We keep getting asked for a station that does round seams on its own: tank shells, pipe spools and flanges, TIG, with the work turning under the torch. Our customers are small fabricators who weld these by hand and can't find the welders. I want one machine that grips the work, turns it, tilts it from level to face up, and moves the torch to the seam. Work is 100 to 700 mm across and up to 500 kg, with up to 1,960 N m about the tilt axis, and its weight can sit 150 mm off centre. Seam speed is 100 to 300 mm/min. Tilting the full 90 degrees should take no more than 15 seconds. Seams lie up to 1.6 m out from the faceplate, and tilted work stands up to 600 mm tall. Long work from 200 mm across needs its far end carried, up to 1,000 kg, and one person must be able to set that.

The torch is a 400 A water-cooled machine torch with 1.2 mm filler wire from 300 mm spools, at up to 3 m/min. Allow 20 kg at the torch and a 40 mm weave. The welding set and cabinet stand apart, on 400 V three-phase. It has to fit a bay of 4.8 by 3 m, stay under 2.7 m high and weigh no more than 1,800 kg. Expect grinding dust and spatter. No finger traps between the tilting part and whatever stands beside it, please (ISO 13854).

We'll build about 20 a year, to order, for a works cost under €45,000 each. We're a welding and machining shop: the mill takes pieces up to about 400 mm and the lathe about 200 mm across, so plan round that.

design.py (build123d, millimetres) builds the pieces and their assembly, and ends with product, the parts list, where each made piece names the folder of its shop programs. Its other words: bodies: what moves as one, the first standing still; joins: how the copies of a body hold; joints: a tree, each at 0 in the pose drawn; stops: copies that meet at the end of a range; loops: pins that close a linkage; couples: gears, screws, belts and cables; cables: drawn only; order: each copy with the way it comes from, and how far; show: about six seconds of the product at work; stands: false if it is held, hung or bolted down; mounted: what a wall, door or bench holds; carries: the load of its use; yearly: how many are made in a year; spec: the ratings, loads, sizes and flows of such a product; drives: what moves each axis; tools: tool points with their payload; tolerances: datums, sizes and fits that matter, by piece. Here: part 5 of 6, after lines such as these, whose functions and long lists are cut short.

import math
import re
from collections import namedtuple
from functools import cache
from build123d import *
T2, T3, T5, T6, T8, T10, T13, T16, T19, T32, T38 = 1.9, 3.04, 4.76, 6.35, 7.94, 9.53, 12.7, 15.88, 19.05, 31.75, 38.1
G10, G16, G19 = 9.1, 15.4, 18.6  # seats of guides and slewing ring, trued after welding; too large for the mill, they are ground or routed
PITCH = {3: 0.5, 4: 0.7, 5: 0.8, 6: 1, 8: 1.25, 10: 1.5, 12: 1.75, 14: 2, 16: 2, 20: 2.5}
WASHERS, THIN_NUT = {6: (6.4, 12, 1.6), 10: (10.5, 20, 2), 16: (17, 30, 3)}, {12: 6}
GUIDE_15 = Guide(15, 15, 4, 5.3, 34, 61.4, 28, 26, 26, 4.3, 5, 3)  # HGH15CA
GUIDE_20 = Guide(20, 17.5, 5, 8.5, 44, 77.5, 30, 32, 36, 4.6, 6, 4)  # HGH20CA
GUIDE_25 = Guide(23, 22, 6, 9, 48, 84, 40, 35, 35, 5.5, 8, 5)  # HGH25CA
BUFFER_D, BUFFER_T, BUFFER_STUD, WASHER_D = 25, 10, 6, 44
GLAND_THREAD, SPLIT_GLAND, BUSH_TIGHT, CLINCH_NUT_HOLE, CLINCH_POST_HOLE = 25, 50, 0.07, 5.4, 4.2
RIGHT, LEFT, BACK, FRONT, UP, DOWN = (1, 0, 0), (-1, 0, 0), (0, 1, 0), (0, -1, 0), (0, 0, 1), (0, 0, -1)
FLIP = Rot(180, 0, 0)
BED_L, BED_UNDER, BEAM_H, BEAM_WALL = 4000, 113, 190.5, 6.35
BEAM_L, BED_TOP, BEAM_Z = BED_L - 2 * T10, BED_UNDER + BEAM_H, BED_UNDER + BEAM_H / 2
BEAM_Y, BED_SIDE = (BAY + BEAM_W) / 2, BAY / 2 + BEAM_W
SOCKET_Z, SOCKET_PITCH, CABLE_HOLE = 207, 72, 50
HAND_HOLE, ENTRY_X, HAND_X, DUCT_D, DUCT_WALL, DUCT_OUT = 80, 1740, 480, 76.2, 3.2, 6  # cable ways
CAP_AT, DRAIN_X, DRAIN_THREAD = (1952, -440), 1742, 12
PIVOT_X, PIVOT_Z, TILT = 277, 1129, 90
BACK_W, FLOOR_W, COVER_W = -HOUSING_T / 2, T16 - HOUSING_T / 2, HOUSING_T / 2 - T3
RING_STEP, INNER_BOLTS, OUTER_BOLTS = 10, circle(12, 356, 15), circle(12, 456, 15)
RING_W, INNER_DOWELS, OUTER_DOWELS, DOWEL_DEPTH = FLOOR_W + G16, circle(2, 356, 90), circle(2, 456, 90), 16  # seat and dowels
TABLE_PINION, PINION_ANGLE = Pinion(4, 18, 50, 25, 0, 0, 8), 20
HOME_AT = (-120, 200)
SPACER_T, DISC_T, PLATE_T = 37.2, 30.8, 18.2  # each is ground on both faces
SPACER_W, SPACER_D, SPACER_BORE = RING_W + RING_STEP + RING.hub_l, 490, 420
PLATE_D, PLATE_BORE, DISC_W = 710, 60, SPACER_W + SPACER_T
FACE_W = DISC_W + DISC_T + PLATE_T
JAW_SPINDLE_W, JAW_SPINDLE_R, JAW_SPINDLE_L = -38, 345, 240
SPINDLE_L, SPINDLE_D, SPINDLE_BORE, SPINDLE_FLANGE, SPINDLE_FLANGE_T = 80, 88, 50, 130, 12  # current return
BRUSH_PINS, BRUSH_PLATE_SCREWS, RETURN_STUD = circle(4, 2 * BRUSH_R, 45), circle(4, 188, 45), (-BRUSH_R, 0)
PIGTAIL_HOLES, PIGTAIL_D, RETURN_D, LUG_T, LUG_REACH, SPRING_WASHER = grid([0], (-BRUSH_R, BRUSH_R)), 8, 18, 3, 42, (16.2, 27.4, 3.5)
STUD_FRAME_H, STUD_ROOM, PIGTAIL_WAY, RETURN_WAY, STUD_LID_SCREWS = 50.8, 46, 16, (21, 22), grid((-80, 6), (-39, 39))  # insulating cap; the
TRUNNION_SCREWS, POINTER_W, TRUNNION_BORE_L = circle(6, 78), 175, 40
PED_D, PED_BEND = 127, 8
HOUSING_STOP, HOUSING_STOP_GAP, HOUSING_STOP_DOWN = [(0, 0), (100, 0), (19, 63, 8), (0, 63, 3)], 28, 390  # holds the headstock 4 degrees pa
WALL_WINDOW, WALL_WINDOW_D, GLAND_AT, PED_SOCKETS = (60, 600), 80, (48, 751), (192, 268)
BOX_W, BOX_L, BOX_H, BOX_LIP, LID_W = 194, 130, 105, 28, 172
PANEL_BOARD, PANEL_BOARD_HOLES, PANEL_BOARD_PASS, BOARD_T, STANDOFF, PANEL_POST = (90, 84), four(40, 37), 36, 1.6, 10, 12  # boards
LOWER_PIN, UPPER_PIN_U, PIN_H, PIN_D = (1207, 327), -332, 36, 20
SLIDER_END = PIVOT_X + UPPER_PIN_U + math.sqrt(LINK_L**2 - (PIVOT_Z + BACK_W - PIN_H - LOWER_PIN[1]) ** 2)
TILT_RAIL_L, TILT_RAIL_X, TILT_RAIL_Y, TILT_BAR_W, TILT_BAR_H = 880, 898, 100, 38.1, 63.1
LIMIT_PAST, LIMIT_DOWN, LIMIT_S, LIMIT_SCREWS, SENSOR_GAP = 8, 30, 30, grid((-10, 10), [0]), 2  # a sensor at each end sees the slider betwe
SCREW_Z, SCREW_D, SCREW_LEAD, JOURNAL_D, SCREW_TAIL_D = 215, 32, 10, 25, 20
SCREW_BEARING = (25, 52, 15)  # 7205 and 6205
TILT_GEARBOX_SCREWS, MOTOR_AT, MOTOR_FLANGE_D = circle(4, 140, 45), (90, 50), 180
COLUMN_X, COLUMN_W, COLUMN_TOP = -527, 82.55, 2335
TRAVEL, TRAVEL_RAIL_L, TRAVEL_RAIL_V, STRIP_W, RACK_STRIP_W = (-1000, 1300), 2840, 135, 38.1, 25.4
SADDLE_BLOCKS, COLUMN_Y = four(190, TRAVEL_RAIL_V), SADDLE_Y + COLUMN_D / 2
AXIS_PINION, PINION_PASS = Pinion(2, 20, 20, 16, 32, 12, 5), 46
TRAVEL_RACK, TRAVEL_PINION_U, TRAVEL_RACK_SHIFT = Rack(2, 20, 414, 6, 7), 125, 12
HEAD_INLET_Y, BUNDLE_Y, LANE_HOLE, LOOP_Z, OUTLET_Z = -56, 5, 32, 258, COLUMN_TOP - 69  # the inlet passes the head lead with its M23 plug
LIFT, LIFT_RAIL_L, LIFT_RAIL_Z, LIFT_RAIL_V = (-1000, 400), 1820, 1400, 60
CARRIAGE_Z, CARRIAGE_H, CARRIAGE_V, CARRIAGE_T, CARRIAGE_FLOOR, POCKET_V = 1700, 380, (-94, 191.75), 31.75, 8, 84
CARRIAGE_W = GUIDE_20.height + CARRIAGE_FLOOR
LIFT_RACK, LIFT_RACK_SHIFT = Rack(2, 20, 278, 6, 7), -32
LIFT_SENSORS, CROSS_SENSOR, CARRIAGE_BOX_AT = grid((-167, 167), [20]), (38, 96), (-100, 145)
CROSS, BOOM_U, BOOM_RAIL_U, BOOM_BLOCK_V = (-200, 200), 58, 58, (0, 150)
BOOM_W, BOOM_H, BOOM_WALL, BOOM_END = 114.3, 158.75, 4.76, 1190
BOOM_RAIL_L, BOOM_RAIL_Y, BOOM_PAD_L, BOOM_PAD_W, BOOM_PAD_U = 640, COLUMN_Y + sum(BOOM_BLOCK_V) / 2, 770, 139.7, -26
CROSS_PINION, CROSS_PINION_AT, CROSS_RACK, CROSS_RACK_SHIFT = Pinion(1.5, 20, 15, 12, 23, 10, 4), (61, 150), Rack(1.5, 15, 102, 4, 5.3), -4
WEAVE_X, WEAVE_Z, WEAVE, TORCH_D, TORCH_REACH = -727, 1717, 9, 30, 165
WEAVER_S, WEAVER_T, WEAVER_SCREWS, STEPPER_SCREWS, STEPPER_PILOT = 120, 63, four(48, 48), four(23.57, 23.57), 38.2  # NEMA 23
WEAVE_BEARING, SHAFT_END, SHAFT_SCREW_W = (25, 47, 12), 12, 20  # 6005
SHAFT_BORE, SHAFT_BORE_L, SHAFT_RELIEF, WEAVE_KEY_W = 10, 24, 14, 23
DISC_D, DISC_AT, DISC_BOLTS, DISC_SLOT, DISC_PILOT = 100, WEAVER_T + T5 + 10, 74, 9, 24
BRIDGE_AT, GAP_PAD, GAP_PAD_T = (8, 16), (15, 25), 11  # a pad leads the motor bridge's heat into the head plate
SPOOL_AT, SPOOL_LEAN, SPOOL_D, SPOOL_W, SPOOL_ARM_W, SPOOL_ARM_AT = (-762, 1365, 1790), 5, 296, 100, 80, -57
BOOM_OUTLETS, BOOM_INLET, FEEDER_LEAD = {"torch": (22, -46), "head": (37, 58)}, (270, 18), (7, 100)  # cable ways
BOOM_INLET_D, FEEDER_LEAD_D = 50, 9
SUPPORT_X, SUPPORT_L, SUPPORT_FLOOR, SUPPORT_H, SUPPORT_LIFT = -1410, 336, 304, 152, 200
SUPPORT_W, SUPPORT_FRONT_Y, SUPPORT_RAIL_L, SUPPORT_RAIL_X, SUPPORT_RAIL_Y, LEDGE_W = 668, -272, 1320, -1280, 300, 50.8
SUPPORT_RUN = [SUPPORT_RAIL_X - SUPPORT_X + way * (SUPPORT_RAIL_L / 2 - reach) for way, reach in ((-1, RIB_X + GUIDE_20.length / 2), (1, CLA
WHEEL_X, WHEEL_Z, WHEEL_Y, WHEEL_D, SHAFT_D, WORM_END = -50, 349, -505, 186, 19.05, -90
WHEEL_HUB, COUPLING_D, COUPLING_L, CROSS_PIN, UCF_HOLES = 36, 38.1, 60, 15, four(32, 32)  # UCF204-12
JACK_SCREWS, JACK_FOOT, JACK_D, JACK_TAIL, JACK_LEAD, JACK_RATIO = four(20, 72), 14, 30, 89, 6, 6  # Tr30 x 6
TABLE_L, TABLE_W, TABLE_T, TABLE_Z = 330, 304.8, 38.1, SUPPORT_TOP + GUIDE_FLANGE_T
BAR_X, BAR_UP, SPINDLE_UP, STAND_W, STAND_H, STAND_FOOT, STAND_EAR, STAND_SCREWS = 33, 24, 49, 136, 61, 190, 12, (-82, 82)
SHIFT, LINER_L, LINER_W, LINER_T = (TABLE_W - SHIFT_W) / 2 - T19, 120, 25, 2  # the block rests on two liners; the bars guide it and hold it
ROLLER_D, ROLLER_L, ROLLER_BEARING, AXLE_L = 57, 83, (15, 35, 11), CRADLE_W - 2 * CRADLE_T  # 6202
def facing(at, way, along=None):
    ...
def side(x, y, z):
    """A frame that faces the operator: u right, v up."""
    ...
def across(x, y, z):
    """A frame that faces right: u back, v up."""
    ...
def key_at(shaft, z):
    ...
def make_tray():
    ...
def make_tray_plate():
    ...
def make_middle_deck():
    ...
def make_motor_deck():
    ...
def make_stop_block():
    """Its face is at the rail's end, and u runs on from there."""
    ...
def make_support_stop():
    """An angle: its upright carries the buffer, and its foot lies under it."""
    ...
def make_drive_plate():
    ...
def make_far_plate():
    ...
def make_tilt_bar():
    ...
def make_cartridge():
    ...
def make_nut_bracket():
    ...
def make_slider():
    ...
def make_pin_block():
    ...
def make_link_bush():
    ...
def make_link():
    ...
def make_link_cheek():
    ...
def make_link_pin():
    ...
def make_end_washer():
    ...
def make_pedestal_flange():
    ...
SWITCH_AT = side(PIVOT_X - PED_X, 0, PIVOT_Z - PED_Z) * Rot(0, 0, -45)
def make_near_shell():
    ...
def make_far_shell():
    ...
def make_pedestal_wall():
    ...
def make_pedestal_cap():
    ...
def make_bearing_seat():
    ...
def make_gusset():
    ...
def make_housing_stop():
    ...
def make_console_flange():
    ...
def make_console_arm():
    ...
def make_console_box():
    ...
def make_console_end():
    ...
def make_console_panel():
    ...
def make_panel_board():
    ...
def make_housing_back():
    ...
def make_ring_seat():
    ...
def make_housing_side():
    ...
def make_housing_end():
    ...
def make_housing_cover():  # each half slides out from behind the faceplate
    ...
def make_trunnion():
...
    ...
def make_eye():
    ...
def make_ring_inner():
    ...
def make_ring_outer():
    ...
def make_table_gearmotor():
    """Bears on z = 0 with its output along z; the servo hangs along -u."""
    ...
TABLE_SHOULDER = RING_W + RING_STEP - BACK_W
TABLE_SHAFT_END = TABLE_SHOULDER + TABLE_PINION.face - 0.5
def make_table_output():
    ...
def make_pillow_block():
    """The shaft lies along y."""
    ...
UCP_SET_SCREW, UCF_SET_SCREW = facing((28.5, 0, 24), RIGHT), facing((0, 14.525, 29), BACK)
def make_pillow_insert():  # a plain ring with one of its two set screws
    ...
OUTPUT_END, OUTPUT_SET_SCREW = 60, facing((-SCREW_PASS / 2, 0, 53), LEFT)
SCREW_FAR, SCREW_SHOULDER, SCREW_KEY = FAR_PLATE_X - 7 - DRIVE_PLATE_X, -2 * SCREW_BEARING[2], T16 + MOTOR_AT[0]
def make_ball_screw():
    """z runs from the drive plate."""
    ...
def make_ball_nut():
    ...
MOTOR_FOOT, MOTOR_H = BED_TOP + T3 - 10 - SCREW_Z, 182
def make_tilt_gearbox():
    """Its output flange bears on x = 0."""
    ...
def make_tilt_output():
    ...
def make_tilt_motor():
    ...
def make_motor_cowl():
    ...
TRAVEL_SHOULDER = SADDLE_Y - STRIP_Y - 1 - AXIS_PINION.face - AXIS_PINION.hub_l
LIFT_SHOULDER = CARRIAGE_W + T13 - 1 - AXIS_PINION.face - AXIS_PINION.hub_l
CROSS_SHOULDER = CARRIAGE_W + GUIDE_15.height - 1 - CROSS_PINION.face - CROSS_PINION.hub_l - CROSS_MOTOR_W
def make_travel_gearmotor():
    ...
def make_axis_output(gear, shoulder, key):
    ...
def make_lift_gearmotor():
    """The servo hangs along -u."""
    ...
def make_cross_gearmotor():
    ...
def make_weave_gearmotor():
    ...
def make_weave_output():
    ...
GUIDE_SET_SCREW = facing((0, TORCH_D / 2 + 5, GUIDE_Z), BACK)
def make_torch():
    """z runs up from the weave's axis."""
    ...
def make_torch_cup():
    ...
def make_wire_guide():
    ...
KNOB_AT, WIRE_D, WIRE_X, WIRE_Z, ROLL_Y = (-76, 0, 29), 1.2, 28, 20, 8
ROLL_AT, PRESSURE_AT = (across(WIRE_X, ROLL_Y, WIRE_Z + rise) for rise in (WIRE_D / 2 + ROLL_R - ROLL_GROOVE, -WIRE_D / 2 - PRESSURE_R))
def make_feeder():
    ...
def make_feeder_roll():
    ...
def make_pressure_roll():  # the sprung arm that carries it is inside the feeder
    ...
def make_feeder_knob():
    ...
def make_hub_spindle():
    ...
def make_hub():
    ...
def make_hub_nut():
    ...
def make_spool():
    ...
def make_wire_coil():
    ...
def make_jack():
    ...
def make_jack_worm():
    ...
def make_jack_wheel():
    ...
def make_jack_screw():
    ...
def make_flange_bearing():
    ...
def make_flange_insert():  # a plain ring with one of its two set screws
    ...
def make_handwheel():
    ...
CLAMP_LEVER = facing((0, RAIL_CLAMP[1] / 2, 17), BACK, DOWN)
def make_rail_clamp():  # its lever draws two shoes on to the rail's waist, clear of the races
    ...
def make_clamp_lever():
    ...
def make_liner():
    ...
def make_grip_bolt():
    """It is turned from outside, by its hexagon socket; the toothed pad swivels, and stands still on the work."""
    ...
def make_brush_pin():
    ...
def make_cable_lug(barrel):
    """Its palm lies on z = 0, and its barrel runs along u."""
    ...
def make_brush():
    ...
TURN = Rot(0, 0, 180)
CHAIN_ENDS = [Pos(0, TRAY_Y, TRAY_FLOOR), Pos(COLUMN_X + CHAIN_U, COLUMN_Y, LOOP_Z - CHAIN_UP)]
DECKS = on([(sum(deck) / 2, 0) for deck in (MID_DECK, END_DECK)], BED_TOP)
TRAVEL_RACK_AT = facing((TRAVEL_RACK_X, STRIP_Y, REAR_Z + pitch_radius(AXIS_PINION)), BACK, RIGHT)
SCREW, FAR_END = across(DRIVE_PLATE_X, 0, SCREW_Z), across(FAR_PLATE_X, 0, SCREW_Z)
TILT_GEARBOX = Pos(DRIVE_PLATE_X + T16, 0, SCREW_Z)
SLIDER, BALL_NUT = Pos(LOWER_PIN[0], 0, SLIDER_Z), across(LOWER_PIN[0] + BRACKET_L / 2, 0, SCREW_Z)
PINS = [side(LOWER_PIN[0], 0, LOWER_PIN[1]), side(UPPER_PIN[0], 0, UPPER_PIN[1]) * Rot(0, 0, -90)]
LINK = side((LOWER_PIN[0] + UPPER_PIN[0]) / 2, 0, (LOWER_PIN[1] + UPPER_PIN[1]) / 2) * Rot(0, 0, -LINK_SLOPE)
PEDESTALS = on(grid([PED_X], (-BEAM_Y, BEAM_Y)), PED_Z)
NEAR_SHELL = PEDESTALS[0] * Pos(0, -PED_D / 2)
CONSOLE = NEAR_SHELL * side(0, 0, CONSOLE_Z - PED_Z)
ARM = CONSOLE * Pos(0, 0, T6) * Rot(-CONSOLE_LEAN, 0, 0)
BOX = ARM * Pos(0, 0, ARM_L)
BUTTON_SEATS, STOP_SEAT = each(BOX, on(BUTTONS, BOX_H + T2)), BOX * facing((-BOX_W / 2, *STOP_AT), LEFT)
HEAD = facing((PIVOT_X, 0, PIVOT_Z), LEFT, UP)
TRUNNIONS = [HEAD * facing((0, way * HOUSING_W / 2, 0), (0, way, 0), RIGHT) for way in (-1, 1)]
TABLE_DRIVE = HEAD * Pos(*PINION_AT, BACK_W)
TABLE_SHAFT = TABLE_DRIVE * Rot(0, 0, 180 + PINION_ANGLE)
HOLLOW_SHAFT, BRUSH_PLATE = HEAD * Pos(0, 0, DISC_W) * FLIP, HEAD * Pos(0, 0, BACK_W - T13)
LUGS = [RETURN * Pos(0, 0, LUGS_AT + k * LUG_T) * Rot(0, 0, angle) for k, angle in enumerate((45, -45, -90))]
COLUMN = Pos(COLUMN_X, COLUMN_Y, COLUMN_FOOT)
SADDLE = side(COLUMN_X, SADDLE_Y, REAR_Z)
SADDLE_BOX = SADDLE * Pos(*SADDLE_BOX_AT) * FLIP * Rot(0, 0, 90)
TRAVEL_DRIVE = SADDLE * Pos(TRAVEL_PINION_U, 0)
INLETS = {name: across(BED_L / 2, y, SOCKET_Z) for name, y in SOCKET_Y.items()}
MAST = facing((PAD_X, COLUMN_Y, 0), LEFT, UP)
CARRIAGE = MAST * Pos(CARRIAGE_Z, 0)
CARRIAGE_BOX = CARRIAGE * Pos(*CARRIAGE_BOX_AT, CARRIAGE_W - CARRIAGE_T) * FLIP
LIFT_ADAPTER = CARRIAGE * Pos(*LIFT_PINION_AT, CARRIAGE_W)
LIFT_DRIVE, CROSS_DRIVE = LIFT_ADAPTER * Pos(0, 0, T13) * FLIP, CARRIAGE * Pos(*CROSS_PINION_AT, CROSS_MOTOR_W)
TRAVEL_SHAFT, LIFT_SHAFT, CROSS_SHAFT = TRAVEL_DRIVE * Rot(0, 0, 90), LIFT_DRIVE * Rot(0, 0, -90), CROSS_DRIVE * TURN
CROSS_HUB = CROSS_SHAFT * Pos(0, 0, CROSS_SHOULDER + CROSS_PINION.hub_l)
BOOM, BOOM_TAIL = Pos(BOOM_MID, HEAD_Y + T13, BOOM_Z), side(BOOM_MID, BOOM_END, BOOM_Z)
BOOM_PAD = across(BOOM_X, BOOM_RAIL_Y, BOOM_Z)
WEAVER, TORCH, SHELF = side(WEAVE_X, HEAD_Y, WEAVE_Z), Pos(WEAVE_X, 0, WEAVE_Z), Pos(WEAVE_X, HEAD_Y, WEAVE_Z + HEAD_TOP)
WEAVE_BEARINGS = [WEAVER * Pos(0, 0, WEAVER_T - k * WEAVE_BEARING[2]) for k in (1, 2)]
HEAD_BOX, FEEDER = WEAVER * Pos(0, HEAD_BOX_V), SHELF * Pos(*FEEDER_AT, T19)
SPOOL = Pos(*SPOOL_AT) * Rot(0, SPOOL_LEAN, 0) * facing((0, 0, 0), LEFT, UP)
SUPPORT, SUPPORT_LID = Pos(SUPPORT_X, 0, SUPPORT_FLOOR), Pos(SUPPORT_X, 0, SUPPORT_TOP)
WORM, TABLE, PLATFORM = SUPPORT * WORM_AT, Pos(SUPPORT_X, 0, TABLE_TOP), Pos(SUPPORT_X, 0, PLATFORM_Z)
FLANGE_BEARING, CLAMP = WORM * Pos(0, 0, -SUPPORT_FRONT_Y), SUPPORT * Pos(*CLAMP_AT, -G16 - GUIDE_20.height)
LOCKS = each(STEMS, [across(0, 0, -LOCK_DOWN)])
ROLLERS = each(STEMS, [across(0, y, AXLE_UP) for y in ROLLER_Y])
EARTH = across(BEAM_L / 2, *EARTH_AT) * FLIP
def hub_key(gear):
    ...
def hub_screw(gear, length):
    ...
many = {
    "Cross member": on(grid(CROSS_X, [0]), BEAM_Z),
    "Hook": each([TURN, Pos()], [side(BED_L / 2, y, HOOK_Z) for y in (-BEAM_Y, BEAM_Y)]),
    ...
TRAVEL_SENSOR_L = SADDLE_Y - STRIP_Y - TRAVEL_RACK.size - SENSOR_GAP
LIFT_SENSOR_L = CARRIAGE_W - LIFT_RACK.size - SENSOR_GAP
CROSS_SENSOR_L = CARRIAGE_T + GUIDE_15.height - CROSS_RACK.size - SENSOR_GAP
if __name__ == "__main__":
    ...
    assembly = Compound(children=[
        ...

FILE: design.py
        SCREW * make_drive_plate(),  # Drive plate-1
        FAR_END * make_far_plate(),  # Far plate-1
        *[place * make_tilt_bar() for place in many["Tilt bar"]],  # Tilt bar
        *[place * make_foot() for place in many["Levelling foot"]],  # Levelling foot
        *[place * make_tray_plate() for place in many["Tray plate"]],  # Tray plate
        *[place * make_tray() for place in many["Tray"]],  # Tray
        *[place * make_locking_screw(4, 6) for place in many["Tray screw"]],  # Tray screw
        *[place * make_chain_end() for place in many["Chain end"]],  # Chain end
        *[place * make_standard("ISO7380 M4x8") for place in many["Chain end screw"]],  # Chain end screw
        DECKS[0] * make_middle_deck(),  # Middle deck-1
        DECKS[1] * make_motor_deck(),  # Motor deck-1
        *[place * make_locking_screw(5, 10) for place in many["Deck screw"]],  # Deck screw
        *[place * make_socket(45) for place in many["Bed socket"]],  # Bed socket
        INLETS["return"] * make_socket(45),  # Return socket-1
        INLETS["torch"] * make_socket(45),  # Torch socket-1
        *[place * make_serrated_washer(10) for place in many["Earth washer"]],  # Earth washer
        EARTH * Pos(0, 0, WASHERS[10][2]) * make_standard("ISO4017 M10x25"),  # Earth stud-1
        EARTH * Pos(0, 0, -T10 - WASHERS[10][2]) * FLIP * make_standard("ISO4032 M10"),  # Earth nut-1
        Pos(*CAP_AT, BED_TOP) * make_socket(24),  # Bed cap-1
        Pos(DRAIN_X, -BEAM_Y, BED_UNDER) * FLIP * make_drain_plug(),  # Drain plug-1
        *[place * make_duct_bush() for place in many["Duct bush"]],  # Duct bush
        *[place * make_grommet(HAND_HOLE, BEAM_WALL) for place in many["Beam grommet"]],  # Beam grommet
        *[place * make_grommet(CABLE_HOLE, BEAM_WALL) for place in many["Riser grommet"]],  # Riser grommet
        *[place * make_standard("ISO2338 4x12") for place in many["Support datum pin"]],  # Support datum pin
        *[place * make_standard("ISO2338 5x12") for place in many["Tilt datum pin"]],  # Tilt datum pin
        *[place * make_standard("ISO2338 5x12") for place in many["Travel datum pin"]],  # Travel datum pin
        *[place * make_rail(GUIDE_20, SUPPORT_RAIL_L) for place in many["Support rail"]],  # Support rail
        *[place * make_standard("ISO4762 M5x20") for place in many["Support rail screw"]],  # Support rail screw
        *[place * make_rail(GUIDE_25, TILT_RAIL_L) for place in many["Tilt rail"]],  # Tilt rail
        *[place * make_standard("ISO4762 M6x25") for place in many["Tilt rail screw"]],  # Tilt rail screw
        *[place * make_rail(GUIDE_25, TRAVEL_RAIL_L) for place in many["Travel rail"]],  # Travel rail
        *[place * make_standard("ISO4762 M6x25") for place in many["Travel rail screw"]],  # Travel rail screw
        TRAVEL_RACK_AT * make_rack(TRAVEL_RACK),  # Travel rack-1
        *[place * make_standard("ISO4762 M6x25") for place in many["Travel rack screw"]],  # Travel rack screw
        *[place * make_support_stop() for place in many["Support stop"]],  # Support stop
        *[place * make_standard("ISO4762 M8x25") for place in many["Support stop screw"]],  # Support stop screw

        *[place * make_buffer(BUFFER_D) for place in many["Support buffer"]],  # Support buffer
        *[place * make_stop_block() for place in many["Stop block"]],  # Stop block
        *[place * make_standard("ISO4762 M10x65") for place in many["Stop block screw"]],  # Stop block screw
        *[place * make_buffer() for place in many["Tilt buffer"]],  # Tilt buffer
        *[place * make_buffer() for place in many["Travel buffer"]],  # Travel buffer
        *[place * make_tilt_limit() for place in many["Tilt limit"]],  # Tilt limit
        *[place * make_standard("ISO4762 M4x40") for place in many["Tilt limit screw"]],  # Tilt limit screw
        *[place * make_cartridge() for place in many["Cartridge"]],  # Cartridge
        *[place * make_standard("ISO2338 6x28") for place in many["Cartridge dowel"]],  # Cartridge dowel
        *[place * make_standard("ISO4762 M8x30") for place in many["Cartridge screw"]],  # Cartridge screw
        *[place * make_bearing_ring(SCREW_BEARING, True) for place in many["Thrust bearing outer"]],  # Thrust bearing outer
        SCREW * Pos(0, 0, SCREW_FAR - SCREW_BEARING[2]) * make_bearing_ring(SCREW_BEARING, True),  # Far bearing outer-1
        TILT_GEARBOX * make_tilt_gearbox(),  # Tilt gearbox-1
        TILT_GEARBOX * Pos(*MOTOR_AT, MOTOR_FOOT) * make_tilt_motor(),  # Tilt motor-1
        TILT_GEARBOX * Pos(*MOTOR_AT, MOTOR_FOOT + MOTOR_H) * make_motor_cowl(),  # Motor cowl-1
        *[place * make_standard("ISO4762 M8x30") for place in many["Tilt gearbox screw"]],  # Tilt gearbox screw
        SCREW * make_ball_screw(),  # Ball screw-1
        *[place * make_bearing_ring(SCREW_BEARING, False) for place in many["Thrust bearing inner"]],  # Thrust bearing inner
        SCREW * Pos(0, 0, SCREW_FAR - SCREW_BEARING[2]) * make_bearing_ring(SCREW_BEARING, False),  # Far bearing inner-1
        SCREW * make_lock_nut(JOURNAL_D, 38, 9),  # Screw lock nut-1
        SCREW * key_at(SCREW_TAIL_D, SCREW_KEY) * make_key(SCREW_TAIL_D, 56),  # Screw key-1
        SCREW * Pos(0, 0, SCREW_KEY) * make_tilt_output(),  # Tilt output-1
        SCREW * Pos(0, 0, SCREW_KEY) * OUTPUT_SET_SCREW * make_standard("ISO4026 M6x12"),  # Output set screw-1
        SLIDER * make_slider(),  # Slider-1
        *[place * make_guide_block(GUIDE_25) for place in many["Slider block"]],  # Slider block
        *[place * make_standard("ISO4762 M6x22") for place in many["Slider block screw"]],  # Slider block screw
        across(LOWER_PIN[0], 0, SCREW_Z) * make_nut_bracket(),  # Nut bracket-1
        *[place * make_standard("ISO4762 M10x30") for place in many["Bracket screw"]],  # Bracket screw
        BALL_NUT * make_ball_nut(),  # Ball nut-1
        *[place * make_standard("ISO4762 M8x25") for place in many["Ball nut screw"]],  # Ball nut screw
        *[place * make_pin_block() for place in many["Pin block"]],  # Pin block
        *[place * make_standard("ISO4017 M12x25") for place in many["Pin block bolt"]],  # Pin block bolt
        *[place * make_link_bush() for place in many["Link bush"]],  # Link bush
        LINK * make_link(),  # Link-1
        *[place * make_link_cheek() for place in many["Link cheek"]],  # Link cheek
        *[place * make_link_pin() for place in many["Link pin"]],  # Link pin
        *[place * make_end_washer() for place in many["Pin washer"]],  # Pin washer
        *[place * make_locking_screw(8, 20) for place in many["Pin screw"]],  # Pin screw
        *[place * make_pedestal_flange() for place in many["Pedestal flange"]],  # Pedestal flange
        NEAR_SHELL * make_near_shell(),  # Near shell-1
        PEDESTALS[1] * Pos(0, PED_D / 2) * make_far_shell(),  # Far shell-1
        *[place * make_pedestal_wall() for place in many["Pedestal wall"]],  # Pedestal wall
        *[place * make_pedestal_cap() for place in many["Pedestal cap"]],  # Pedestal cap
        *[place * make_bearing_seat() for place in many["Bearing seat"]],  # Bearing seat
        *[place * make_gusset() for place in many["Gusset"]],  # Gusset
        Pos(PIVOT_X - BACK_W + HOUSING_STOP_GAP, PED_D / 2 - BEAM_Y, PIVOT_Z - HOUSING_STOP_DOWN) * make_housing_stop(),  # Housing stop-1
        *[place * make_standard("ISO2338 10x28") for place in many["Pedestal dowel"]],  # Pedestal dowel
        *[place * make_standard("ISO4017 M14x30") for place in many["Pedestal bolt"]],  # Pedestal bolt
        *[place * make_pillow_block() for place in many["Pillow block"]],  # Pillow block
        *[place * make_standard("ISO4017 M14x40") for place in many["Pillow block bolt"]],  # Pillow block bolt
        NEAR_SHELL * SWITCH_AT * make_tilt_switch(),  # Tilt switch-1
        *[place * make_standard("ISO4762 M5x12") for place in many["Tilt switch screw"]],  # Tilt switch screw
        NEAR_SHELL * side(GLAND_AT[0], 0, GLAND_AT[1]) * make_gland(16, 6),  # Gland-1
        PEDESTALS[1] * side(WALL_WINDOW[0], -PED_D / 2, WALL_WINDOW[1]) * make_grommet(WALL_WINDOW_D, T6),  # Window grommet-1
        *[place * make_socket(36) for place in many["Pedestal socket"]],  # Pedestal socket
        CONSOLE * make_console_flange(),  # Console flange-1
        CONSOLE * FLIP * make_grommet(CABLE_HOLE, T6),  # Console grommet-1
        ARM * make_console_arm(),  # Console arm-1
        BOX * make_console_box(),  # Console box-1
        *[place * make_console_end() for place in many["Console end"]],  # Console end
        *[place * make_standard("ISO7380 M6x14") for place in many["Console screw"]],  # Console screw
        BOX * Pos(0, 0, BOX_H) * make_console_panel(),  # Console panel-1
        *[place * make_standard("CLINCH M4") for place in many["Panel nut"]],  # Panel nut
        *[place * make_locking_screw(4, 8) for place in many["Panel screw"]],  # Panel screw
        *[place * make_button_body() for place in many["Button"]],  # Button
        *[place * make_button_cap(21, 10) for place in many["Button cap"]],  # Button cap
        STOP_SEAT * make_button_body(),  # Stop button-1
        STOP_SEAT * Pos(0, 0, 11) * make_button_cap(29, 12),  # Stop cap-1
        *[place * make_button_nut() for place in many["Button nut"]],  # Button nut
        *[place * make_standard("STANDOFF M3x12") for place in many["Panel standoff"]],  # Panel standoff
        BOX * Pos(0, 0, PANEL_POST) * make_panel_board(),  # Panel board-1
        *[place * make_standard("ISO7045 M3x6") for place in many["Panel board screw"]],  # Panel board screw
        HEAD * Pos(0, 0, BACK_W) * make_housing_back(),  # Housing back-1
        HEAD * Pos(0, 0, FLOOR_W) * make_ring_seat(),  # Ring seat-1
        *[place * make_housing_side() for place in many["Housing side"]],  # Housing side
        *[place * make_housing_end() for place in many["Housing end"]],  # Housing end
        *[place * make_housing_cover() for place in many["Housing cover"]],  # Housing cover
        *[place * make_locking_screw(5, 10) for place in many["Cover screw"]],  # Cover screw
        *[place * make_trunnion() for place in many["Trunnion"]],  # Trunnion
        *[place * make_standard("ISO4762 M10x30") for place in many["Trunnion screw"]],  # Trunnion screw
        *[place * make_pillow_insert() for place in many["Pillow insert"]],  # Pillow insert
        *[place * make_standard("ISO4026 M6x6") for place in many["Pillow set screw"]],  # Pillow set screw
        TRUNNIONS[0] * Rot(0, 0, 90) * across(10, 0, POINTER_W) * make_standard("ISO8745 5x40"),  # Pointer-1
        *[place * make_standard("ISO2338 10x40") for place in many["Ring dowel"]],  # Ring dowel
        HEAD * Pos(0, 0, RING_W) * make_ring_inner(),  # Ring inner-1
        *[place * make_standard("ISO4762 M12x70") for place in many["Ring screw"]],  # Ring screw
        TABLE_DRIVE * make_table_gearmotor(),  # Table gearmotor-1
        *[place * make_standard("ISO4762 M8x25") for place in many["Table gearmotor screw"]],  # Table gearmotor screw
        HEAD * Pos(*HOME_AT, BACK_W) * FLIP * make_sensor(18, TABLE_SHOULDER - SENSOR_GAP, 20),  # Home sensor-1
        BRUSH_PLATE * make_brush_plate(),  # Brush plate-1
        *[place * make_standard("ISO7089 M6") for place in many["Brush plate washer"]],  # Brush plate washer
        *[place * make_standard("ISO4762 M6x25") for place in many["Brush plate screw"]],  # Brush plate screw
        *[place * make_brush_pin() for place in many["Brush pin"]],  # Brush pin
        *[place * make_brush_spring() for place in many["Brush spring"]],  # Brush spring
        *[place * make_brush() for place in many["Brush"]],  # Brush
        *[place * make_standard("ISO7089 M16") for place in many["Return washer"]],  # Return washer
        BRUSH_PLATE * Pos(*RETURN_STUD, T13 + WASHERS[16][2]) * make_standard("ISO4017 M16x65"),  # Return stud-1
        *[place * make_standard("ISO4032 M16") for place in many["Return nut"]],  # Return nut
        *[place * make_cable_lug(PIGTAIL_D + 2) for place in many["Pigtail lug"]],  # Pigtail lug
        LUGS[2] * make_cable_lug(RETURN_D),  # Return lug-1
        LUGS[2] * Pos(0, 0, LUG_T) * make_plain_washer(SPRING_WASHER),  # Return spring washer-1
        BRUSH_PLATE * FLIP * make_stud_frame(),  # Stud frame-1
        BRUSH_PLATE * Pos(0, 0, -STUD_FRAME_H) * FLIP * make_stud_lid(),  # Stud lid-1
        *[place * make_standard("ISO4762 M6x65") for place in many["Stud lid screw"]],  # Stud lid screw
        TABLE_SHAFT * make_table_output(),  # Table output-1
        TABLE_SHAFT * key_at(TABLE_PINION.bore, (TABLE_SHOULDER + TABLE_SHAFT_END) / 2) * make_key(TABLE_PINION.bore, 40),  # Table key-1
        TABLE_SHAFT * Pos(0, 0, TABLE_SHOULDER) * make_table_pinion(),  # Table pinion-1
        TABLE_SHAFT * Pos(0, 0, TABLE_SHOULDER + TABLE_PINION.face) * make_end_washer(),  # Pinion washer-1
        TABLE_SHAFT * Pos(0, 0, TABLE_SHOULDER + TABLE_PINION.face + T5) * make_locking_screw(8, 20),  # Pinion screw-1
        HEAD * Pos(0, 0, RING_W + RING_STEP) * make_ring_outer(),  # Ring outer-1
        HEAD * Pos(0, 0, SPACER_W) * make_spacer_ring(),  # Spacer ring-1
        HEAD * Pos(0, 0, DISC_W) * make_faceplate_back(),  # Faceplate back-1
        HEAD * Pos(0, 0, FACE_W - PLATE_T) * make_faceplate(),  # Faceplate-1
        *[place * make_standard("ISO10642 M10x35") for place in many["Layer screw"]],  # Layer screw
        *[place * make_standard("ISO2338 12x100") for place in many["Faceplate dowel"]],  # Faceplate dowel
        *[place * make_standard("ISO4762 M12x90") for place in many["Faceplate screw"]],  # Faceplate screw
        HOLLOW_SHAFT * make_hollow_shaft(),  # Hollow shaft-1
        *[place * make_standard("ISO4762 M8x25") for place in many["Hollow shaft screw"]],  # Hollow shaft screw
        HOLLOW_SHAFT * Pos(0, 0, SPINDLE_L) * make_collector(),  # Collector-1
        *[place * make_standard("ISO4762 M6x16") for place in many["Collector screw"]],  # Collector screw
        *[place * make_jaw() for place in many["Jaw"]],  # Jaw
        *[place * make_jaw_insert() for place in many["Jaw insert"]],  # Jaw insert
        *[place * make_standard("ISO4762 M8x40") for place in many["Insert screw"]],  # Insert screw
        *[place * make_jaw_post() for place in many["Jaw post"]],  # Jaw post
        *[place * make_grip_bolt() for place in many["Grip bolt"]],  # Grip bolt
        *[place * make_standard("ISO4032 M12") for place in many["Grip nut"]],  # Grip nut
        *[place * make_standard("ISO4017 M10x50") for place in many["Side bolt"]],  # Side bolt
        *[place * make_standard("ISO4032 M10") for place in many["Side nut"]],  # Side nut
        *[place * make_t_nut() for place in many["T nut"]],  # T nut
        *[place * make_standard(f"DIN933 M12x{JAW_SPINDLE_L}") for place in many["Jaw spindle"]],  # Jaw spindle
        *[place * make_standard("ISO4035 M12") for place in many["Spindle nut"]],  # Spindle nut
        *[place * make_thrust_block() for place in many["Thrust block"]],  # Thrust block
        *[place * make_standard("ISO4762 M10x30") for place in many["Thrust block screw"]],  # Thrust block screw
        *[place * make_standard("ISO4762 M16x70") for place in many["Jaw screw"]],  # Jaw screw
        SADDLE * make_saddle(),  # Saddle-1
        CHAIN_ENDS[1] * make_chain_arm(),  # Chain arm-1
        *[place * make_guide_block(GUIDE_25) for place in many["Saddle block"]],  # Saddle block
        *[place * make_standard("ISO4762 M6x22") for place in many["Saddle block screw"]],  # Saddle block screw
        COLUMN * make_column(),  # Column-1
        MAST * Pos(PAD_Z, 0) * make_column_pad(),  # Column pad-1
        Pos(COLUMN_X, COLUMN_Y, COLUMN_TOP - T16) * make_column_cap(),  # Column cap-1
        Pos(COLUMN_X - G10 / 2, COLUMN_Y, COLUMN_TOP) * make_eye(),  # Lifting eye-1
        *[place * make_gland(SPLIT_GLAND, BUNDLE_D) for place in many["Column gland"]],  # Column gland
        COLUMN * COLUMN_GROMMET * make_grommet(LANE_HOLE, BEAM_WALL),  # Column grommet-1
        *[place * make_standard("ISO2338 4x12") for place in many["Lift datum pin"]],  # Lift datum pin
        *[place * make_rail(GUIDE_20, LIFT_RAIL_L) for place in many["Lift rail"]],  # Lift rail
        *[place * make_standard("ISO4762 M5x16") for place in many["Lift rail screw"]],  # Lift rail screw
        MAST * LIFT_RACK_AT * make_rack(LIFT_RACK),  # Lift rack-1
        *[place * make_standard("ISO4762 M6x20") for place in many["Lift rack screw"]],  # Lift rack screw
        *[place * make_lift_stop() for place in many["Lift stop"]],  # Lift stop
        *[place * make_standard("ISO4762 M8x40") for place in many["Lift stop screw"]],  # Lift stop screw
        *[place * make_buffer() for place in many["Lift buffer"]],  # Lift buffer
        TRAVEL_DRIVE * make_travel_gearmotor(),  # Travel gearmotor-1
        *[place * make_standard("ISO4762 M6x20") for place in many["Travel gearmotor screw"]],  # Travel gearmotor screw
        TRAVEL_DRIVE * Pos(0, 0, G16) * make_pinion_guard(),  # Pinion guard-1
        *[place * make_standard("ISO4762 M6x25") for place in many["Guard screw"]],  # Guard screw
        *[place * make_sensor(18, TRAVEL_SENSOR_L, 18) for place in many["Travel sensor"]],  # Travel sensor
        SADDLE_BOX * make_junction_box(),  # Saddle box-1
        *[place * make_standard("ISO4762 M5x12") for place in many["Saddle box screw"]],  # Saddle box screw
        TRAVEL_SHAFT * make_axis_output(AXIS_PINION, TRAVEL_SHOULDER, 25),  # Travel output-1
        *[place * make_axis_pinion() for place in many["Axis pinion"]],  # Axis pinion
        *[place * make_key(AXIS_PINION.bore, 25) for place in many["Axis key"]],  # Axis key
        *[place * make_standard("ISO4026 M5x8") for place in many["Axis set screw"]],  # Axis set screw
        CARRIAGE * make_carriage(),  # Carriage-1
        *[place * make_guide_block(GUIDE_20) for place in many["Carriage block"]],  # Carriage block
        *[place * make_standard("ISO10642 M5x12") for place in many["Carriage block screw"]],  # Carriage block screw
        LIFT_ADAPTER * make_lift_adapter(),  # Lift adapter-1
        *[place * make_standard("ISO4762 M6x20") for place in many["Adapter screw"]],  # Adapter screw
        LIFT_DRIVE * make_lift_gearmotor(),  # Lift gearmotor-1
        *[place * make_standard("ISO10642 M5x20") for place in many["Lift gearmotor screw"]],  # Lift gearmotor screw
        *[place * make_guide_block(GUIDE_15) for place in many["Boom block"]],  # Boom block
        *[place * make_standard("ISO4762 M4x12") for place in many["Boom block screw"]],  # Boom block screw
        CROSS_DRIVE * make_cross_gearmotor(),  # Cross gearmotor-1
        *[place * make_standard("ISO4762 M5x16") for place in many["Cross gearmotor screw"]],  # Cross gearmotor screw
        *[place * make_sensor(12, LIFT_SENSOR_L, 7) for place in many["Lift sensor"]],  # Lift sensor
        CARRIAGE * Pos(*CROSS_SENSOR, CARRIAGE_W - CARRIAGE_T) * FLIP * make_sensor(12, CROSS_SENSOR_L, 10),  # Cross sensor-1
        CARRIAGE_BOX * make_junction_box(),  # Carriage box-1
        *[place * make_standard("ISO4762 M5x12") for place in many["Carriage box screw"]],  # Carriage box screw
        LIFT_SHAFT * make_axis_output(AXIS_PINION, LIFT_SHOULDER, 25),  # Lift output-1
        CROSS_SHAFT * make_axis_output(CROSS_PINION, CROSS_SHOULDER, 18),  # Cross output-1
        CROSS_HUB * make_cross_pinion(),  # Cross pinion-1
        CROSS_HUB * hub_key(CROSS_PINION) * make_key(CROSS_PINION.bore, 18),  # Cross key-1
        CROSS_HUB * hub_screw(CROSS_PINION, 5) * make_standard("ISO4026 M4x5"),  # Cross set screw-1
        BOOM * make_boom(),  # Boom-1
        BOOM_PAD * Pos(BOOM_PAD_U, 0) * make_boom_pad(),  # Boom pad-1
        WEAVER * make_head_plate(),  # Head plate-1
        BOOM_TAIL * make_boom_end(),  # Boom end-1
        SPOOL * Pos(0, 0, SPOOL_ARM_AT) * make_spool_arm(),  # Spool arm-1
        BOOM_TAIL * Pos(*BOOM_OUTLETS["head"], -T10) * FLIP * make_gland(GLAND_THREAD, 10),  # Tail gland-1
        BOOM_TAIL * Pos(*BOOM_OUTLETS["torch"], -T10) * FLIP * make_gland(SPLIT_GLAND, 17),  # Hose gland-1
        BOOM * HOSE_HOLE * make_grommet(BOOM_INLET_D, BOOM_WALL),  # Hose grommet-1
        BOOM * LEAD_HOLE * make_grommet(FEEDER_LEAD_D, BOOM_WALL),  # Lead grommet-1
        *[place * make_standard("ISO2338 3x12") for place in many["Boom datum pin"]],  # Boom datum pin
        *[place * make_rail(GUIDE_15, BOOM_RAIL_L) for place in many["Boom rail"]],  # Boom rail
        *[place * make_standard("ISO4762 M4x16") for place in many["Boom rail screw"]],  # Boom rail screw
        BOOM_PAD * CROSS_RACK_AT * make_rack(CROSS_RACK),  # Cross rack-1
        *[place * make_standard("ISO4762 M4x16") for place in many["Cross rack screw"]],  # Cross rack screw
        *[place * make_boom_stop() for place in many["Boom stop"]],  # Boom stop
        *[place * make_buffer() for place in many["Boom buffer"]],  # Boom buffer
        WEAVER * make_weaver_body(),  # Weaver body-1
        WEAVER * Pos(0, 0, WEAVER_T) * make_weaver_cover(),  # Weaver cover-1
        *[place * make_standard("ISO4762 M6x80") for place in many["Weaver screw"]],  # Weaver screw
        *[place * make_bearing_ring(WEAVE_BEARING, True) for place in many["Weave bearing outer"]],  # Weave bearing outer
        WEAVER * make_weave_gearmotor(),  # Weave gearmotor-1
        *[place * make_standard("ISO4762 M5x16") for place in many["Weave gearmotor screw"]],  # Weave gearmotor screw
        *[place * make_standoff() for place in many["Head standoff"]],  # Head standoff
        HEAD_BOX * Pos(*BRIDGE_AT) * make_gap_pad(),  # Thermal pad-1
        HEAD_BOX * Pos(0, 0, STANDOFF) * make_head_board(),  # Head board-1
        *[place * make_standard("ISO7045 M3x6") for place in many["Head board screw"]],  # Head board screw
        HEAD_BOX * make_head_box(),  # Head box-1
        *[place * make_standard("ISO4762 M4x50") for place in many["Head box screw"]],  # Head box screw
        SHELF * make_feeder_shelf(),  # Feeder shelf-1
        *[place * make_standard("ISO10642 M6x30") for place in many["Shelf screw"]],  # Shelf screw
        FEEDER * make_feeder(),  # Wire feeder-1
        FEEDER * Pos(*KNOB_AT) * make_feeder_knob(),  # Feeder knob-1
        *[place * make_standard("ISO4762 M5x20") for place in many["Feeder screw"]],  # Feeder screw
        SPOOL * make_hub_spindle(),  # Hub spindle-1
        SPOOL * Pos(0, 0, SPOOL_ARM_AT - T10) * FLIP * make_standard("ISO4032 M12"),  # Hub spindle nut-1
        SPOOL * make_hub(),  # Spool hub-1
        SPOOL * Pos(0, 0, SPOOL_W / 2) * make_hub_nut(),  # Spool nut-1
        SPOOL * make_spool(),  # Spool-1
        SPOOL * make_wire_coil(),  # Wire coil-1
        FEEDER * ROLL_AT * make_feeder_roll(),  # Feed roll-1
        FEEDER * PRESSURE_AT * make_pressure_roll(),  # Pressure roll-1
        WEAVER * make_weave_output(),  # Weave output-1
        WEAVER * make_weaver_shaft(),  # Weaver shaft-1
        *[place * make_bearing_ring(WEAVE_BEARING, False) for place in many["Weave bearing inner"]],  # Weave bearing inner
        WEAVE_BEARINGS[1] * FLIP * make_lock_nut(WEAVE_BEARING[0], 38, 9),  # Weave lock nut-1
        WEAVER * key_at(SHAFT_BORE, WEAVE_KEY_W) * make_key(SHAFT_BORE, 16),  # Weave key-1
        WEAVER * facing((0, -SHAFT_BORE / 2 - 5, SHAFT_SCREW_W), FRONT) * make_standard("ISO4026 M4x5"),  # Weave set screw-1
        WEAVER * Pos(0, 0, DISC_AT) * make_weaver_disc(),  # Weaver disc-1
        *[place * make_standard("ISO7380 M8x16") for place in many["Disc screw"]],  # Disc screw
        TORCH * make_torch_saddle(),  # Torch saddle-1
        TORCH * TURN * make_torch_cap(),  # Torch cap-1
        *[place * make_standard("ISO4762 M5x45") for place in many["Torch screw"]],  # Torch screw
        TORCH * make_torch(),  # Torch-1
        TORCH * make_torch_cup(),  # Torch cup-1
        TORCH * make_wire_guide(),  # Wire guide-1
        TORCH * GUIDE_SET_SCREW * make_standard("ISO4026 M4x5"),  # Guide set screw-1
        SUPPORT * make_support_floor(),  # Support floor-1
        *[place * make_support_side() for place in many["Support side"]],  # Support side
        SUPPORT * side(0, SUPPORT_FRONT_Y, 0) * make_support_front(),  # Support front-1
        SUPPORT * TURN * side(0, -SUPPORT_W / 2, 0) * make_support_back(),  # Support back-1
        *[place * make_support_rib() for place in many["Support rib"]],  # Support rib
        *[place * make_bush_bracket() for place in many["Bush bracket"]],  # Bush bracket
        SUPPORT_LID * make_support_top(),  # Support top-1
        *[place * make_standard("ISO7380 M6x25") for place in many["Support top screw"]],  # Support top screw
        *[place * make_guide_block(GUIDE_20) for place in many["Support block"]],  # Support block
        *[place * make_standard("ISO4762 M5x20") for place in many["Support block screw"]],  # Support block screw
        CLAMP * make_rail_clamp(),  # Rail clamp-1
        CLAMP * CLAMP_LEVER * make_clamp_lever(),  # Rail clamp screw-1
        *[place * make_standard("ISO10642 M5x20") for place in many["Clamp fixing screw"]],  # Clamp fixing screw
        SUPPORT * make_jack(),  # Jack-1
        *[place * make_standard("ISO4762 M10x25") for place in many["Jack foot screw"]],  # Jack foot screw
        FLANGE_BEARING * make_flange_bearing(),  # Flange bearing-1
        *[place * make_standard("ISO4762 M10x22") for place in many["Flange bearing screw"]],  # Flange bearing screw
        *[place * make_guide_bush() for place in many["Guide bush"]],  # Guide bush
        *[place * make_standard("ISO10642 M5x16") for place in many["Guide bush screw"]],  # Guide bush screw
        WORM * make_jack_worm(),  # Jack worm-1
        WORM * Pos(0, 0, -WORM_END - COUPLING_L / 2) * make_coupling(),  # Coupling-1
        WORM * Pos(0, 0, WHEEL_HUB - WHEEL_Y) * make_wheel_shaft(),  # Wheel shaft-1
        FLANGE_BEARING * make_flange_insert(),  # Flange insert-1
        FLANGE_BEARING * UCF_SET_SCREW * make_standard("ISO4026 M5x5"),  # Flange set screw-1
        WORM * Pos(0, 0, -WHEEL_Y) * make_handwheel(),  # Handwheel-1
        *[place * make_standard("ISO8752 6x36") for place in many["Spring pin"]],  # Spring pin
        SUPPORT * Pos(0, 0, WHEEL_Z - SUPPORT_FLOOR) * make_jack_wheel(),  # Jack wheel-1
        Pos(SUPPORT_X, 0, JACK_TAIL) * make_jack_screw(),  # Jack screw-1
        *[place * make_guide_rod() for place in many["Guide rod"]],  # Guide rod

        TABLE * Pos(0, 0, -TABLE_T) * make_lift_table(),  # Lift table-1
        *[place * make_locking_screw(16, 35, 4017) for place in many["Rod bolt"]],  # Rod bolt
        TABLE * Pos(0, 0, -13) * make_standard("ISO4762 M12x35"),  # Jack top screw-1
        *[place * make_wear_strip() for place in many["Wear strip"]],  # Wear strip
        *[place * make_standard("ISO10642 M4x12") for place in many["Wear strip screw"]],  # Wear strip screw
        *[place * make_bar_stand() for place in many["Bar stand"]],  # Bar stand
        *[place * make_standard("ISO4762 M8x30") for place in many["Stand screw"]],  # Stand screw
        *[place * make_cross_bar() for place in many["Cross bar"]],  # Cross bar
        *[place * make_end_washer() for place in many["Bar washer"]],  # Bar washer
        *[place * make_locking_screw(8, 20) for place in many["Bar screw"]],  # Bar screw
        TABLE * side(0, -180, SPINDLE_UP) * make_standard("ROD M12x360"),  # Shift screw-1
        *[place * make_shift_sleeve() for place in many["Shift sleeve"]],  # Shift sleeve
        *[place * make_standard("ISO4032 M12") for place in many["Shift nut"]],  # Shift nut
        TABLE * make_shift_block(),  # Shift block-1
        TABLE * Pos(0, 0, LEAD_NUT_UP) * make_lead_nut(),  # Lead nut-1
        *[place * make_liner() for place in many["Slide liner"]],  # Slide liner
        *[place * make_shift_bush() for place in many["Shift bush"]],  # Shift bush
        PLATFORM * make_platform(),  # Platform-1
        *[place * make_standard("ISO10642 M10x55") for place in many["Platform screw"]],  # Platform screw
        *[place * make_stem_collar() for place in many["Stem collar"]],  # Stem collar
        *[place * make_stem() for place in many["Stem"]],  # Stem
        *[place * make_stem_stop() for place in many["Stem stop"]],  # Stem stop
        *[place * make_standard("ISO4762 M12x30") for place in many["Stem stop screw"]],  # Stem stop screw
        LOCKS[0] * make_long_lock(),  # Long lock-1
        LOCKS[1] * make_short_lock(),  # Short lock-1
        *[place * make_standard("ISO8742 5x50") for place in many["Tommy bar"]],  # Tommy bar
        *[place * make_cradle() for place in many["Cradle"]],  # Cradle
        *[place * make_roller_axle() for place in many["Roller axle"]],  # Roller axle
        *[place * make_roller_spacer() for place in many["Roller spacer"]],  # Roller spacer
        *[place * make_standard("ISO4762 M8x25") for place in many["Axle screw"]],  # Axle screw
        *[place * make_bearing_ring(ROLLER_BEARING, False) for place in many["Roller bearing inner"]],  # Roller bearing inner
        *[place * make_roller() for place in many["Roller"]],  # Roller
        *[place * make_bearing_ring(ROLLER_BEARING, True) for place in many["Roller bearing outer"]],  # Roller bearing outer
    ])


def every(*names):
    """The copies of the pieces named; a name with its number stands for itself."""
    return [copy for name in names for copy in ([name] if name[0] == "@" or name[-1].isdigit() else [f"{name}-{k + 1}" for k in range(len(many.get(name, [0])))])]


def some(name, *numbers):
    return [f"{name}-{k}" for k in numbers]


def share(name, k, of):
    """The k-th of `of` equal shares of a piece's copies."""
    copies = every(name)
    return copies[k * len(copies) // of : (k + 1) * len(copies) // of]


def pairs(how, first, *others):
    return [[a, b, how] for a in every(first) for b in every(*others)]


def in_step(how, first, second):
    """Joins each copy of the first to its own share of the second."""
    return [[a, b, how] for k, a in enumerate(every(first)) for b in share(second, k, len(every(first)))]


def spot(place):
    return [round(v, 3) for v in place.position]


def out(place, local=UP):
    return [round(v, 5) for v in (place * Pos(*local)).position - place.position]


def put(way, travel, *names):
    return {"put": every(*names), "from": list(way), "travel": travel}


def first(*names):
    return {"put": every(*names)}


def led(path, *names):
    return {"put": every(*names), "path": path}


def driven(travel, name, copies=None):
    """Screws, pins and the like come in along their own axes: one step for each direction."""
    ways = {}
    for copy, place in zip(every(name), many[name]):
        if not copies or copy in copies:
            ways.setdefault(tuple(v + 0.0 for v in out(place)), []).append(copy)
    return [put(way, travel, *together) for way, together in ways.items()]


def group(name, *steps):
    return {"group": name, "steps": flat(*steps)}


def flat(*steps):
    return [step for item in steps for step in (item if isinstance(item, list) else [item])]


def singly(travel, name):
    return [put(out(place), travel, copy) for copy, place in zip(every(name), many[name])]


def slid_on(name, blocks, end, off):
    """Guide blocks run on over the right ends of their rails, the far pair first."""
    return [led([[end + 50 - blocks[pair[0] - 1][0], 0, 0], off], *some(name, *pair)) for pair in ((1, 2), (3, 4))]


def geared(name, gearmotor, output, key, pinion, set_screw, shaft):
    return group(name, first(gearmotor, output), put(out(shaft, RIGHT), 20, key), put(out(shaft), 60, pinion), put(out(shaft, LEFT), 30, set_screw))


def hinge(name, parent, child, place, span=None):
    return {"name": name, "type": "hinge", "on": parent, "moves": child, "at": spot(place), "axis": out(place)} | ({"range": span} if span else {})


def slide(name, parent, child, place, axis, span):
    return {"name": name, "type": "slide", "on": parent, "moves": child, "at": spot(place), "axis": list(axis), "range": list(span)}


bodies = {
    "frame": ["Front beam-1"],
    "tilt screw": every("Ball screw", "Thrust bearing inner", "Far bearing inner", "Screw lock nut", "Screw key", "Tilt output", "Output set screw"),
    "slider": every("Slider", "Slider block", "Slider block screw", "Nut bracket", "Bracket screw", "Ball nut", "Ball nut screw"),
    "link": every("Link", "Link cheek", "Link pin", "Pin washer", "Pin screw"),
    "housing": every("Housing back", "Housing side", "Housing end", "Housing cover", "Cover screw", "Trunnion", "Trunnion screw", "Pillow insert", "Pillow set screw",
        "Pointer", "Ring seat", "Ring dowel", "Ring inner", "Ring screw", "Table gearmotor", "Table gearmotor screw", "Home sensor", "Brush plate", "Brush plate washer", "Brush plate screw",
        "Brush pin", "Brush spring", "Brush", "Return washer", "Return stud", "Return nut", "Pigtail lug", "Return lug", "Return spring washer",
        "Stud frame", "Stud lid", "Stud lid screw"),
    "table pinion": every("Table output", "Table key", "Table pinion", "Pinion washer", "Pinion screw"),
    "faceplate": every("Ring outer", "Spacer ring", "Faceplate back", "Faceplate", "Layer screw", "Faceplate screw", "Hollow shaft", "Hollow shaft screw", "Collector",
        "Collector screw", "Jaw", "Jaw insert", "Insert screw", "Jaw post", "Grip bolt", "Grip nut", "Side bolt", "Side nut", "T nut", "Jaw screw", "Jaw spindle",
        "Spindle nut", "Thrust block", "Thrust block screw", "Faceplate dowel"),
    "column": every("Saddle", "Saddle block", "Saddle block screw", "Column", "Column pad", "Column cap", "Lifting eye", "Column gland", "Column grommet", "Lift rail",
        "Lift rail screw", "Lift rack", "Lift rack screw", "Lift buffer", "Travel gearmotor", "Travel gearmotor screw", "Pinion guard", "Guard screw", "Travel sensor",
        "Saddle box", "Saddle box screw", "Lift datum pin", "Lift stop", "Lift stop screw", "Chain arm", "Chain end-2", *share("Chain end screw", 1, 2)),
    "travel pinion": every("Travel output"),
    "carriage": every("Carriage", "Carriage block", "Carriage block screw", "Lift adapter", "Adapter screw", "Lift gearmotor", "Lift gearmotor screw", "Boom block",
        "Boom block screw", "Cross gearmotor", "Cross gearmotor screw", "Lift sensor", "Cross sensor", "Carriage box", "Carriage box screw", "Boom buffer"),
    "lift pinion": every("Lift output"),
    "cross pinion": every("Cross output", "Cross pinion", "Cross key", "Cross set screw"),
    "boom": every("Boom", "Boom pad", "Head plate", "Boom end", "Spool arm", "Tail gland", "Hose grommet", "Lead grommet", "Boom rail", "Boom rail screw", "Cross rack",
        "Cross rack screw", "Boom stop", "Weaver body", "Weaver cover", "Weaver screw", "Weave bearing outer", "Weave gearmotor", "Weave gearmotor screw",
        "Head standoff", "Thermal pad", "Head board", "Head board screw", "Head box", "Head box screw", "Feeder shelf", "Shelf screw", "Wire feeder", "Feeder knob", "Feeder screw",
        "Hub spindle", "Hub spindle nut", "Hose gland", "Boom datum pin"),
    "spool": every("Spool hub", "Spool nut", "Spool", "Wire coil"),
    "feed roll": every("Feed roll"),
    "pressure roll": every("Pressure roll"),
    "torch": every("Weave output", "Weaver shaft", "Weave bearing inner", "Weave lock nut", "Weave key", "Weave set screw", "Weaver disc", "Disc screw", "Torch saddle",
        "Torch cap", "Torch screw", "Torch", "Torch cup", "Wire guide", "Guide set screw"),
    "support": every("Support floor", "Support side", "Support front", "Support back", "Support top", "Support top screw", "Support block", "Support block screw",
        "Support rib", "Bush bracket", "Rail clamp", "Clamp fixing screw", "Jack", "Jack foot screw", "Flange bearing", "Flange bearing screw", "Guide bush", "Guide bush screw"),
    "clamp lever": every("Rail clamp screw"),
    "handwheel": every("Jack worm", "Coupling", "Wheel shaft", "Flange insert", "Flange set screw", "Handwheel", "Spring pin"),
    "jack wheel": every("Jack wheel"),
    "lift table": every("Jack screw", "Guide rod", "Lift table", "Rod bolt", "Jack top screw", "Bar stand", "Stand screw", "Cross bar", "Bar washer", "Bar screw",
        "Wear strip", "Wear strip screw"),
    "shift screw": every("Shift screw", "Shift sleeve", "Shift nut"),
    "platform": every("Shift block", "Slide liner", "Shift bush", "Platform", "Platform screw", "Stem collar", "Stem", "Stem stop", "Stem stop screw", "Long lock",
        "Short lock", "Tommy bar", "Cradle", "Lead nut", "Roller axle", "Roller spacer", "Axle screw", "Roller bearing inner"),
}
bodies["slider"] += ["Pin block-1", "Link bush-1", *some("Pin block bolt", 1, 2)]
bodies["housing"] += ["Pin block-2", "Link bush-2", *some("Pin block bolt", 3, 4)]
for k, body in enumerate(("travel pinion", "lift pinion"), 1):
    bodies[body] += [f"Axis pinion-{k}", f"Axis key-{k}", f"Axis set screw-{k}"]
for k in range(len(ROLLERS)):
    bodies[f"roller {k + 1}"] = [f"Roller-{k + 1}", *share("Roller bearing outer", k, len(ROLLERS))]

# All welds are MAG fillets, TIG on the aluminium boom and the console's sheet.
# Set screws, and the screws of pieces that turn or shake, go in with locking compound, which is not listed
joins = [
    *pairs("weld", "Front beam", "Cross member", "Drive plate", "Far plate", "End plate", "Socket plate", "Ledge-1", "Pedestal pad-1", "Foot plate-1", "Foot plate-2", "Middle foot plate-1"),
    *pairs("weld", "Middle beam", "Cross member", "Drive plate", "Far plate", "End plate", "Socket plate", "Ledge-2", "Pedestal pad-2", "Rear beam", "Tie"),
    *pairs("weld", "Rear beam", "End plate", "Socket plate", "Rail strip", "Rack strip", "Tie", "Foot plate-3", "Foot plate-4", "Middle foot plate-2"),
    *pairs("weld", "Cable duct", "Middle beam", "Rear beam"),
    *pairs("weld", "Tilt bar", "Drive plate", "Far plate"),
    *pairs("weld", "End plate", "Hook-1", "Hook-2"),
    *pairs("weld", "Socket plate", "Hook-3", "Hook-4"),
    *[join for k, shell in enumerate(("Near shell", "Far shell"), 1)
      for join in pairs("weld", shell, f"Pedestal flange-{k}", f"Pedestal wall-{k}", f"Pedestal cap-{k}", f"Bearing seat-{k}", *share("Gusset", k - 1, 2))],
    *in_step("weld", "Pedestal flange", "Pedestal wall"),
    *in_step("weld", "Pedestal flange", "Gusset"),
    *in_step("weld", "Pedestal wall", "Bearing seat"),
    *pairs("weld", "Pedestal wall-1", "Housing stop"),
    *pairs("weld", "Console arm", "Console flange", "Console box"),
    *pairs("weld", "Console box", "Console end"),
    *pairs("weld", "Link", "Link cheek"),
    *pairs("weld", "Housing back", "Housing side", "Housing end", "Ring seat"),
    *pairs("weld", "Housing side", "Housing end"),
    *in_step("weld", "Jaw", "Jaw post"),
    *pairs("weld", "Column", "Saddle", "Column pad", "Column cap"),
    *pairs("weld", "Saddle", "Chain arm"),
    *pairs("weld", "Boom", "Boom pad", "Head plate", "Boom end"),
    *pairs("weld", "Boom end", "Spool arm"),
    *pairs("weld", "Support floor", "Support side", "Support front", "Support back"),
    *pairs("weld", "Support side", "Support front", "Support back"),
    *pairs("weld", "Support rib", "Support floor", "Support front"),
    *in_step("weld", "Support side", "Bush bracket"),
    *in_step("weld", "Cradle", "Stem"),
    *pairs("press", "Cable duct", "Duct bush"),
    *[join for seat, pin in (("Ledge-2", "Support"), ("Tilt bar-1", "Tilt"), ("Rail strip-1", "Travel"), ("Column pad", "Lift"), ("Boom pad", "Boom"))
      for join in pairs("press", seat, f"{pin} datum pin")],
    *[join for k, seat in enumerate(("Drive plate", "Far plate")) for join in pairs("press", seat, *share("Cartridge dowel", k, 2))],
    *in_step("press", "Pedestal pad", "Pedestal dowel"),
    *pairs("press", "Ring seat", "Ring dowel"),
    *pairs("press", "Ring outer", "Faceplate dowel"),
    *pairs("press", "Console box", "Panel nut", "Panel standoff"),
    *in_step("press", "Pin block", "Link bush"),
    *pairs("press", "Shift block", "Shift bush"),
    *pairs("press", "Ball screw", "Thrust bearing inner", "Far bearing inner"),
    *pairs("press", "Weaver shaft", "Weave bearing inner"),
    *in_step("press", "Roller", "Roller bearing outer"),
    *pairs("press", "Trunnion-1", "Pointer"),
    *pairs("press", "Coupling", "Spring pin-1", "Spring pin-2"),
    *pairs("press", "Handwheel", "Spring pin-3"),
    *pairs("press", "Long lock", "Tommy bar-1"),
    *pairs("press", "Short lock", "Tommy bar-2"),
    *pairs("glue", "Platform", "Stem collar"),  # retaining compound
    *pairs("glue", "Shift block", "Slide liner"),  # epoxy on the steel backing
    *pairs("glue", "Head plate", "Thermal pad"),  # its own adhesive face
]

joints = [
    hinge("tilt", "frame", "housing", TRUNNIONS[1], [0, TILT]) | {"at": spot(HEAD)},
    hinge("rotation", "housing", "faceplate", HEAD),
    hinge("table pinion", "housing", "table pinion", TABLE_DRIVE),
    slide("tilt slide", "frame", "slider", SLIDER, LEFT, (0, LOWER_PIN[0] - SLIDER_END)),
    hinge("link", "slider", "link", PINS[0] * FLIP),
    hinge("tilt screw", "frame", "tilt screw", SCREW),
    slide("travel", "frame", "column", SADDLE, RIGHT, TRAVEL),
    hinge("travel pinion", "column", "travel pinion", TRAVEL_DRIVE),
    slide("lift", "column", "carriage", CARRIAGE, UP, LIFT),
    hinge("lift pinion", "carriage", "lift pinion", LIFT_DRIVE),
    slide("cross", "carriage", "boom", BOOM_PAD, BACK, CROSS),
    hinge("cross pinion", "carriage", "cross pinion", CROSS_DRIVE),
    hinge("weave", "boom", "torch", WEAVER, [-WEAVE, WEAVE]),
    hinge("wire feed", "boom", "feed roll", FEEDER * ROLL_AT * FLIP),
    hinge("pressure roll", "boom", "pressure roll", FEEDER * PRESSURE_AT),  # the wire turns this roll and the spool
    hinge("spool", "boom", "spool", SPOOL),
    slide("support travel", "frame", "support", SUPPORT, RIGHT, SUPPORT_RUN) | {"holds_by": ["Rail clamp-1", "Support rail-1"], "after": {"rail clamp": 90}},
    hinge("rail clamp", "support", "clamp lever", CLAMP * CLAMP_LEVER * FLIP, [0, 90]) | {"holds_by": ["Rail clamp screw-1", "Rail clamp-1"]},
    hinge("handwheel", "support", "handwheel", WORM, [0, SUPPORT_LIFT * 360 * JACK_RATIO / JACK_LEAD]),
    hinge("jack wheel", "support", "jack wheel", SUPPORT),
    slide("support lift", "support", "lift table", TABLE, UP, (0, SUPPORT_LIFT)) | {"holds_by": ["Jack screw-1", "Jack wheel-1"]},
    hinge("shift screw", "lift table", "shift screw", TABLE * side(0, 0, SPINDLE_UP), [way * 360 * SHIFT / PITCH[12] for way in (-1, 1)]),
    slide("support shift", "lift table", "platform", PLATFORM, BACK, (-SHIFT, SHIFT)),
    *[hinge(f"roller {k}", "platform", f"roller {k}", place) for k, place in enumerate(ROLLERS, 1)],
]
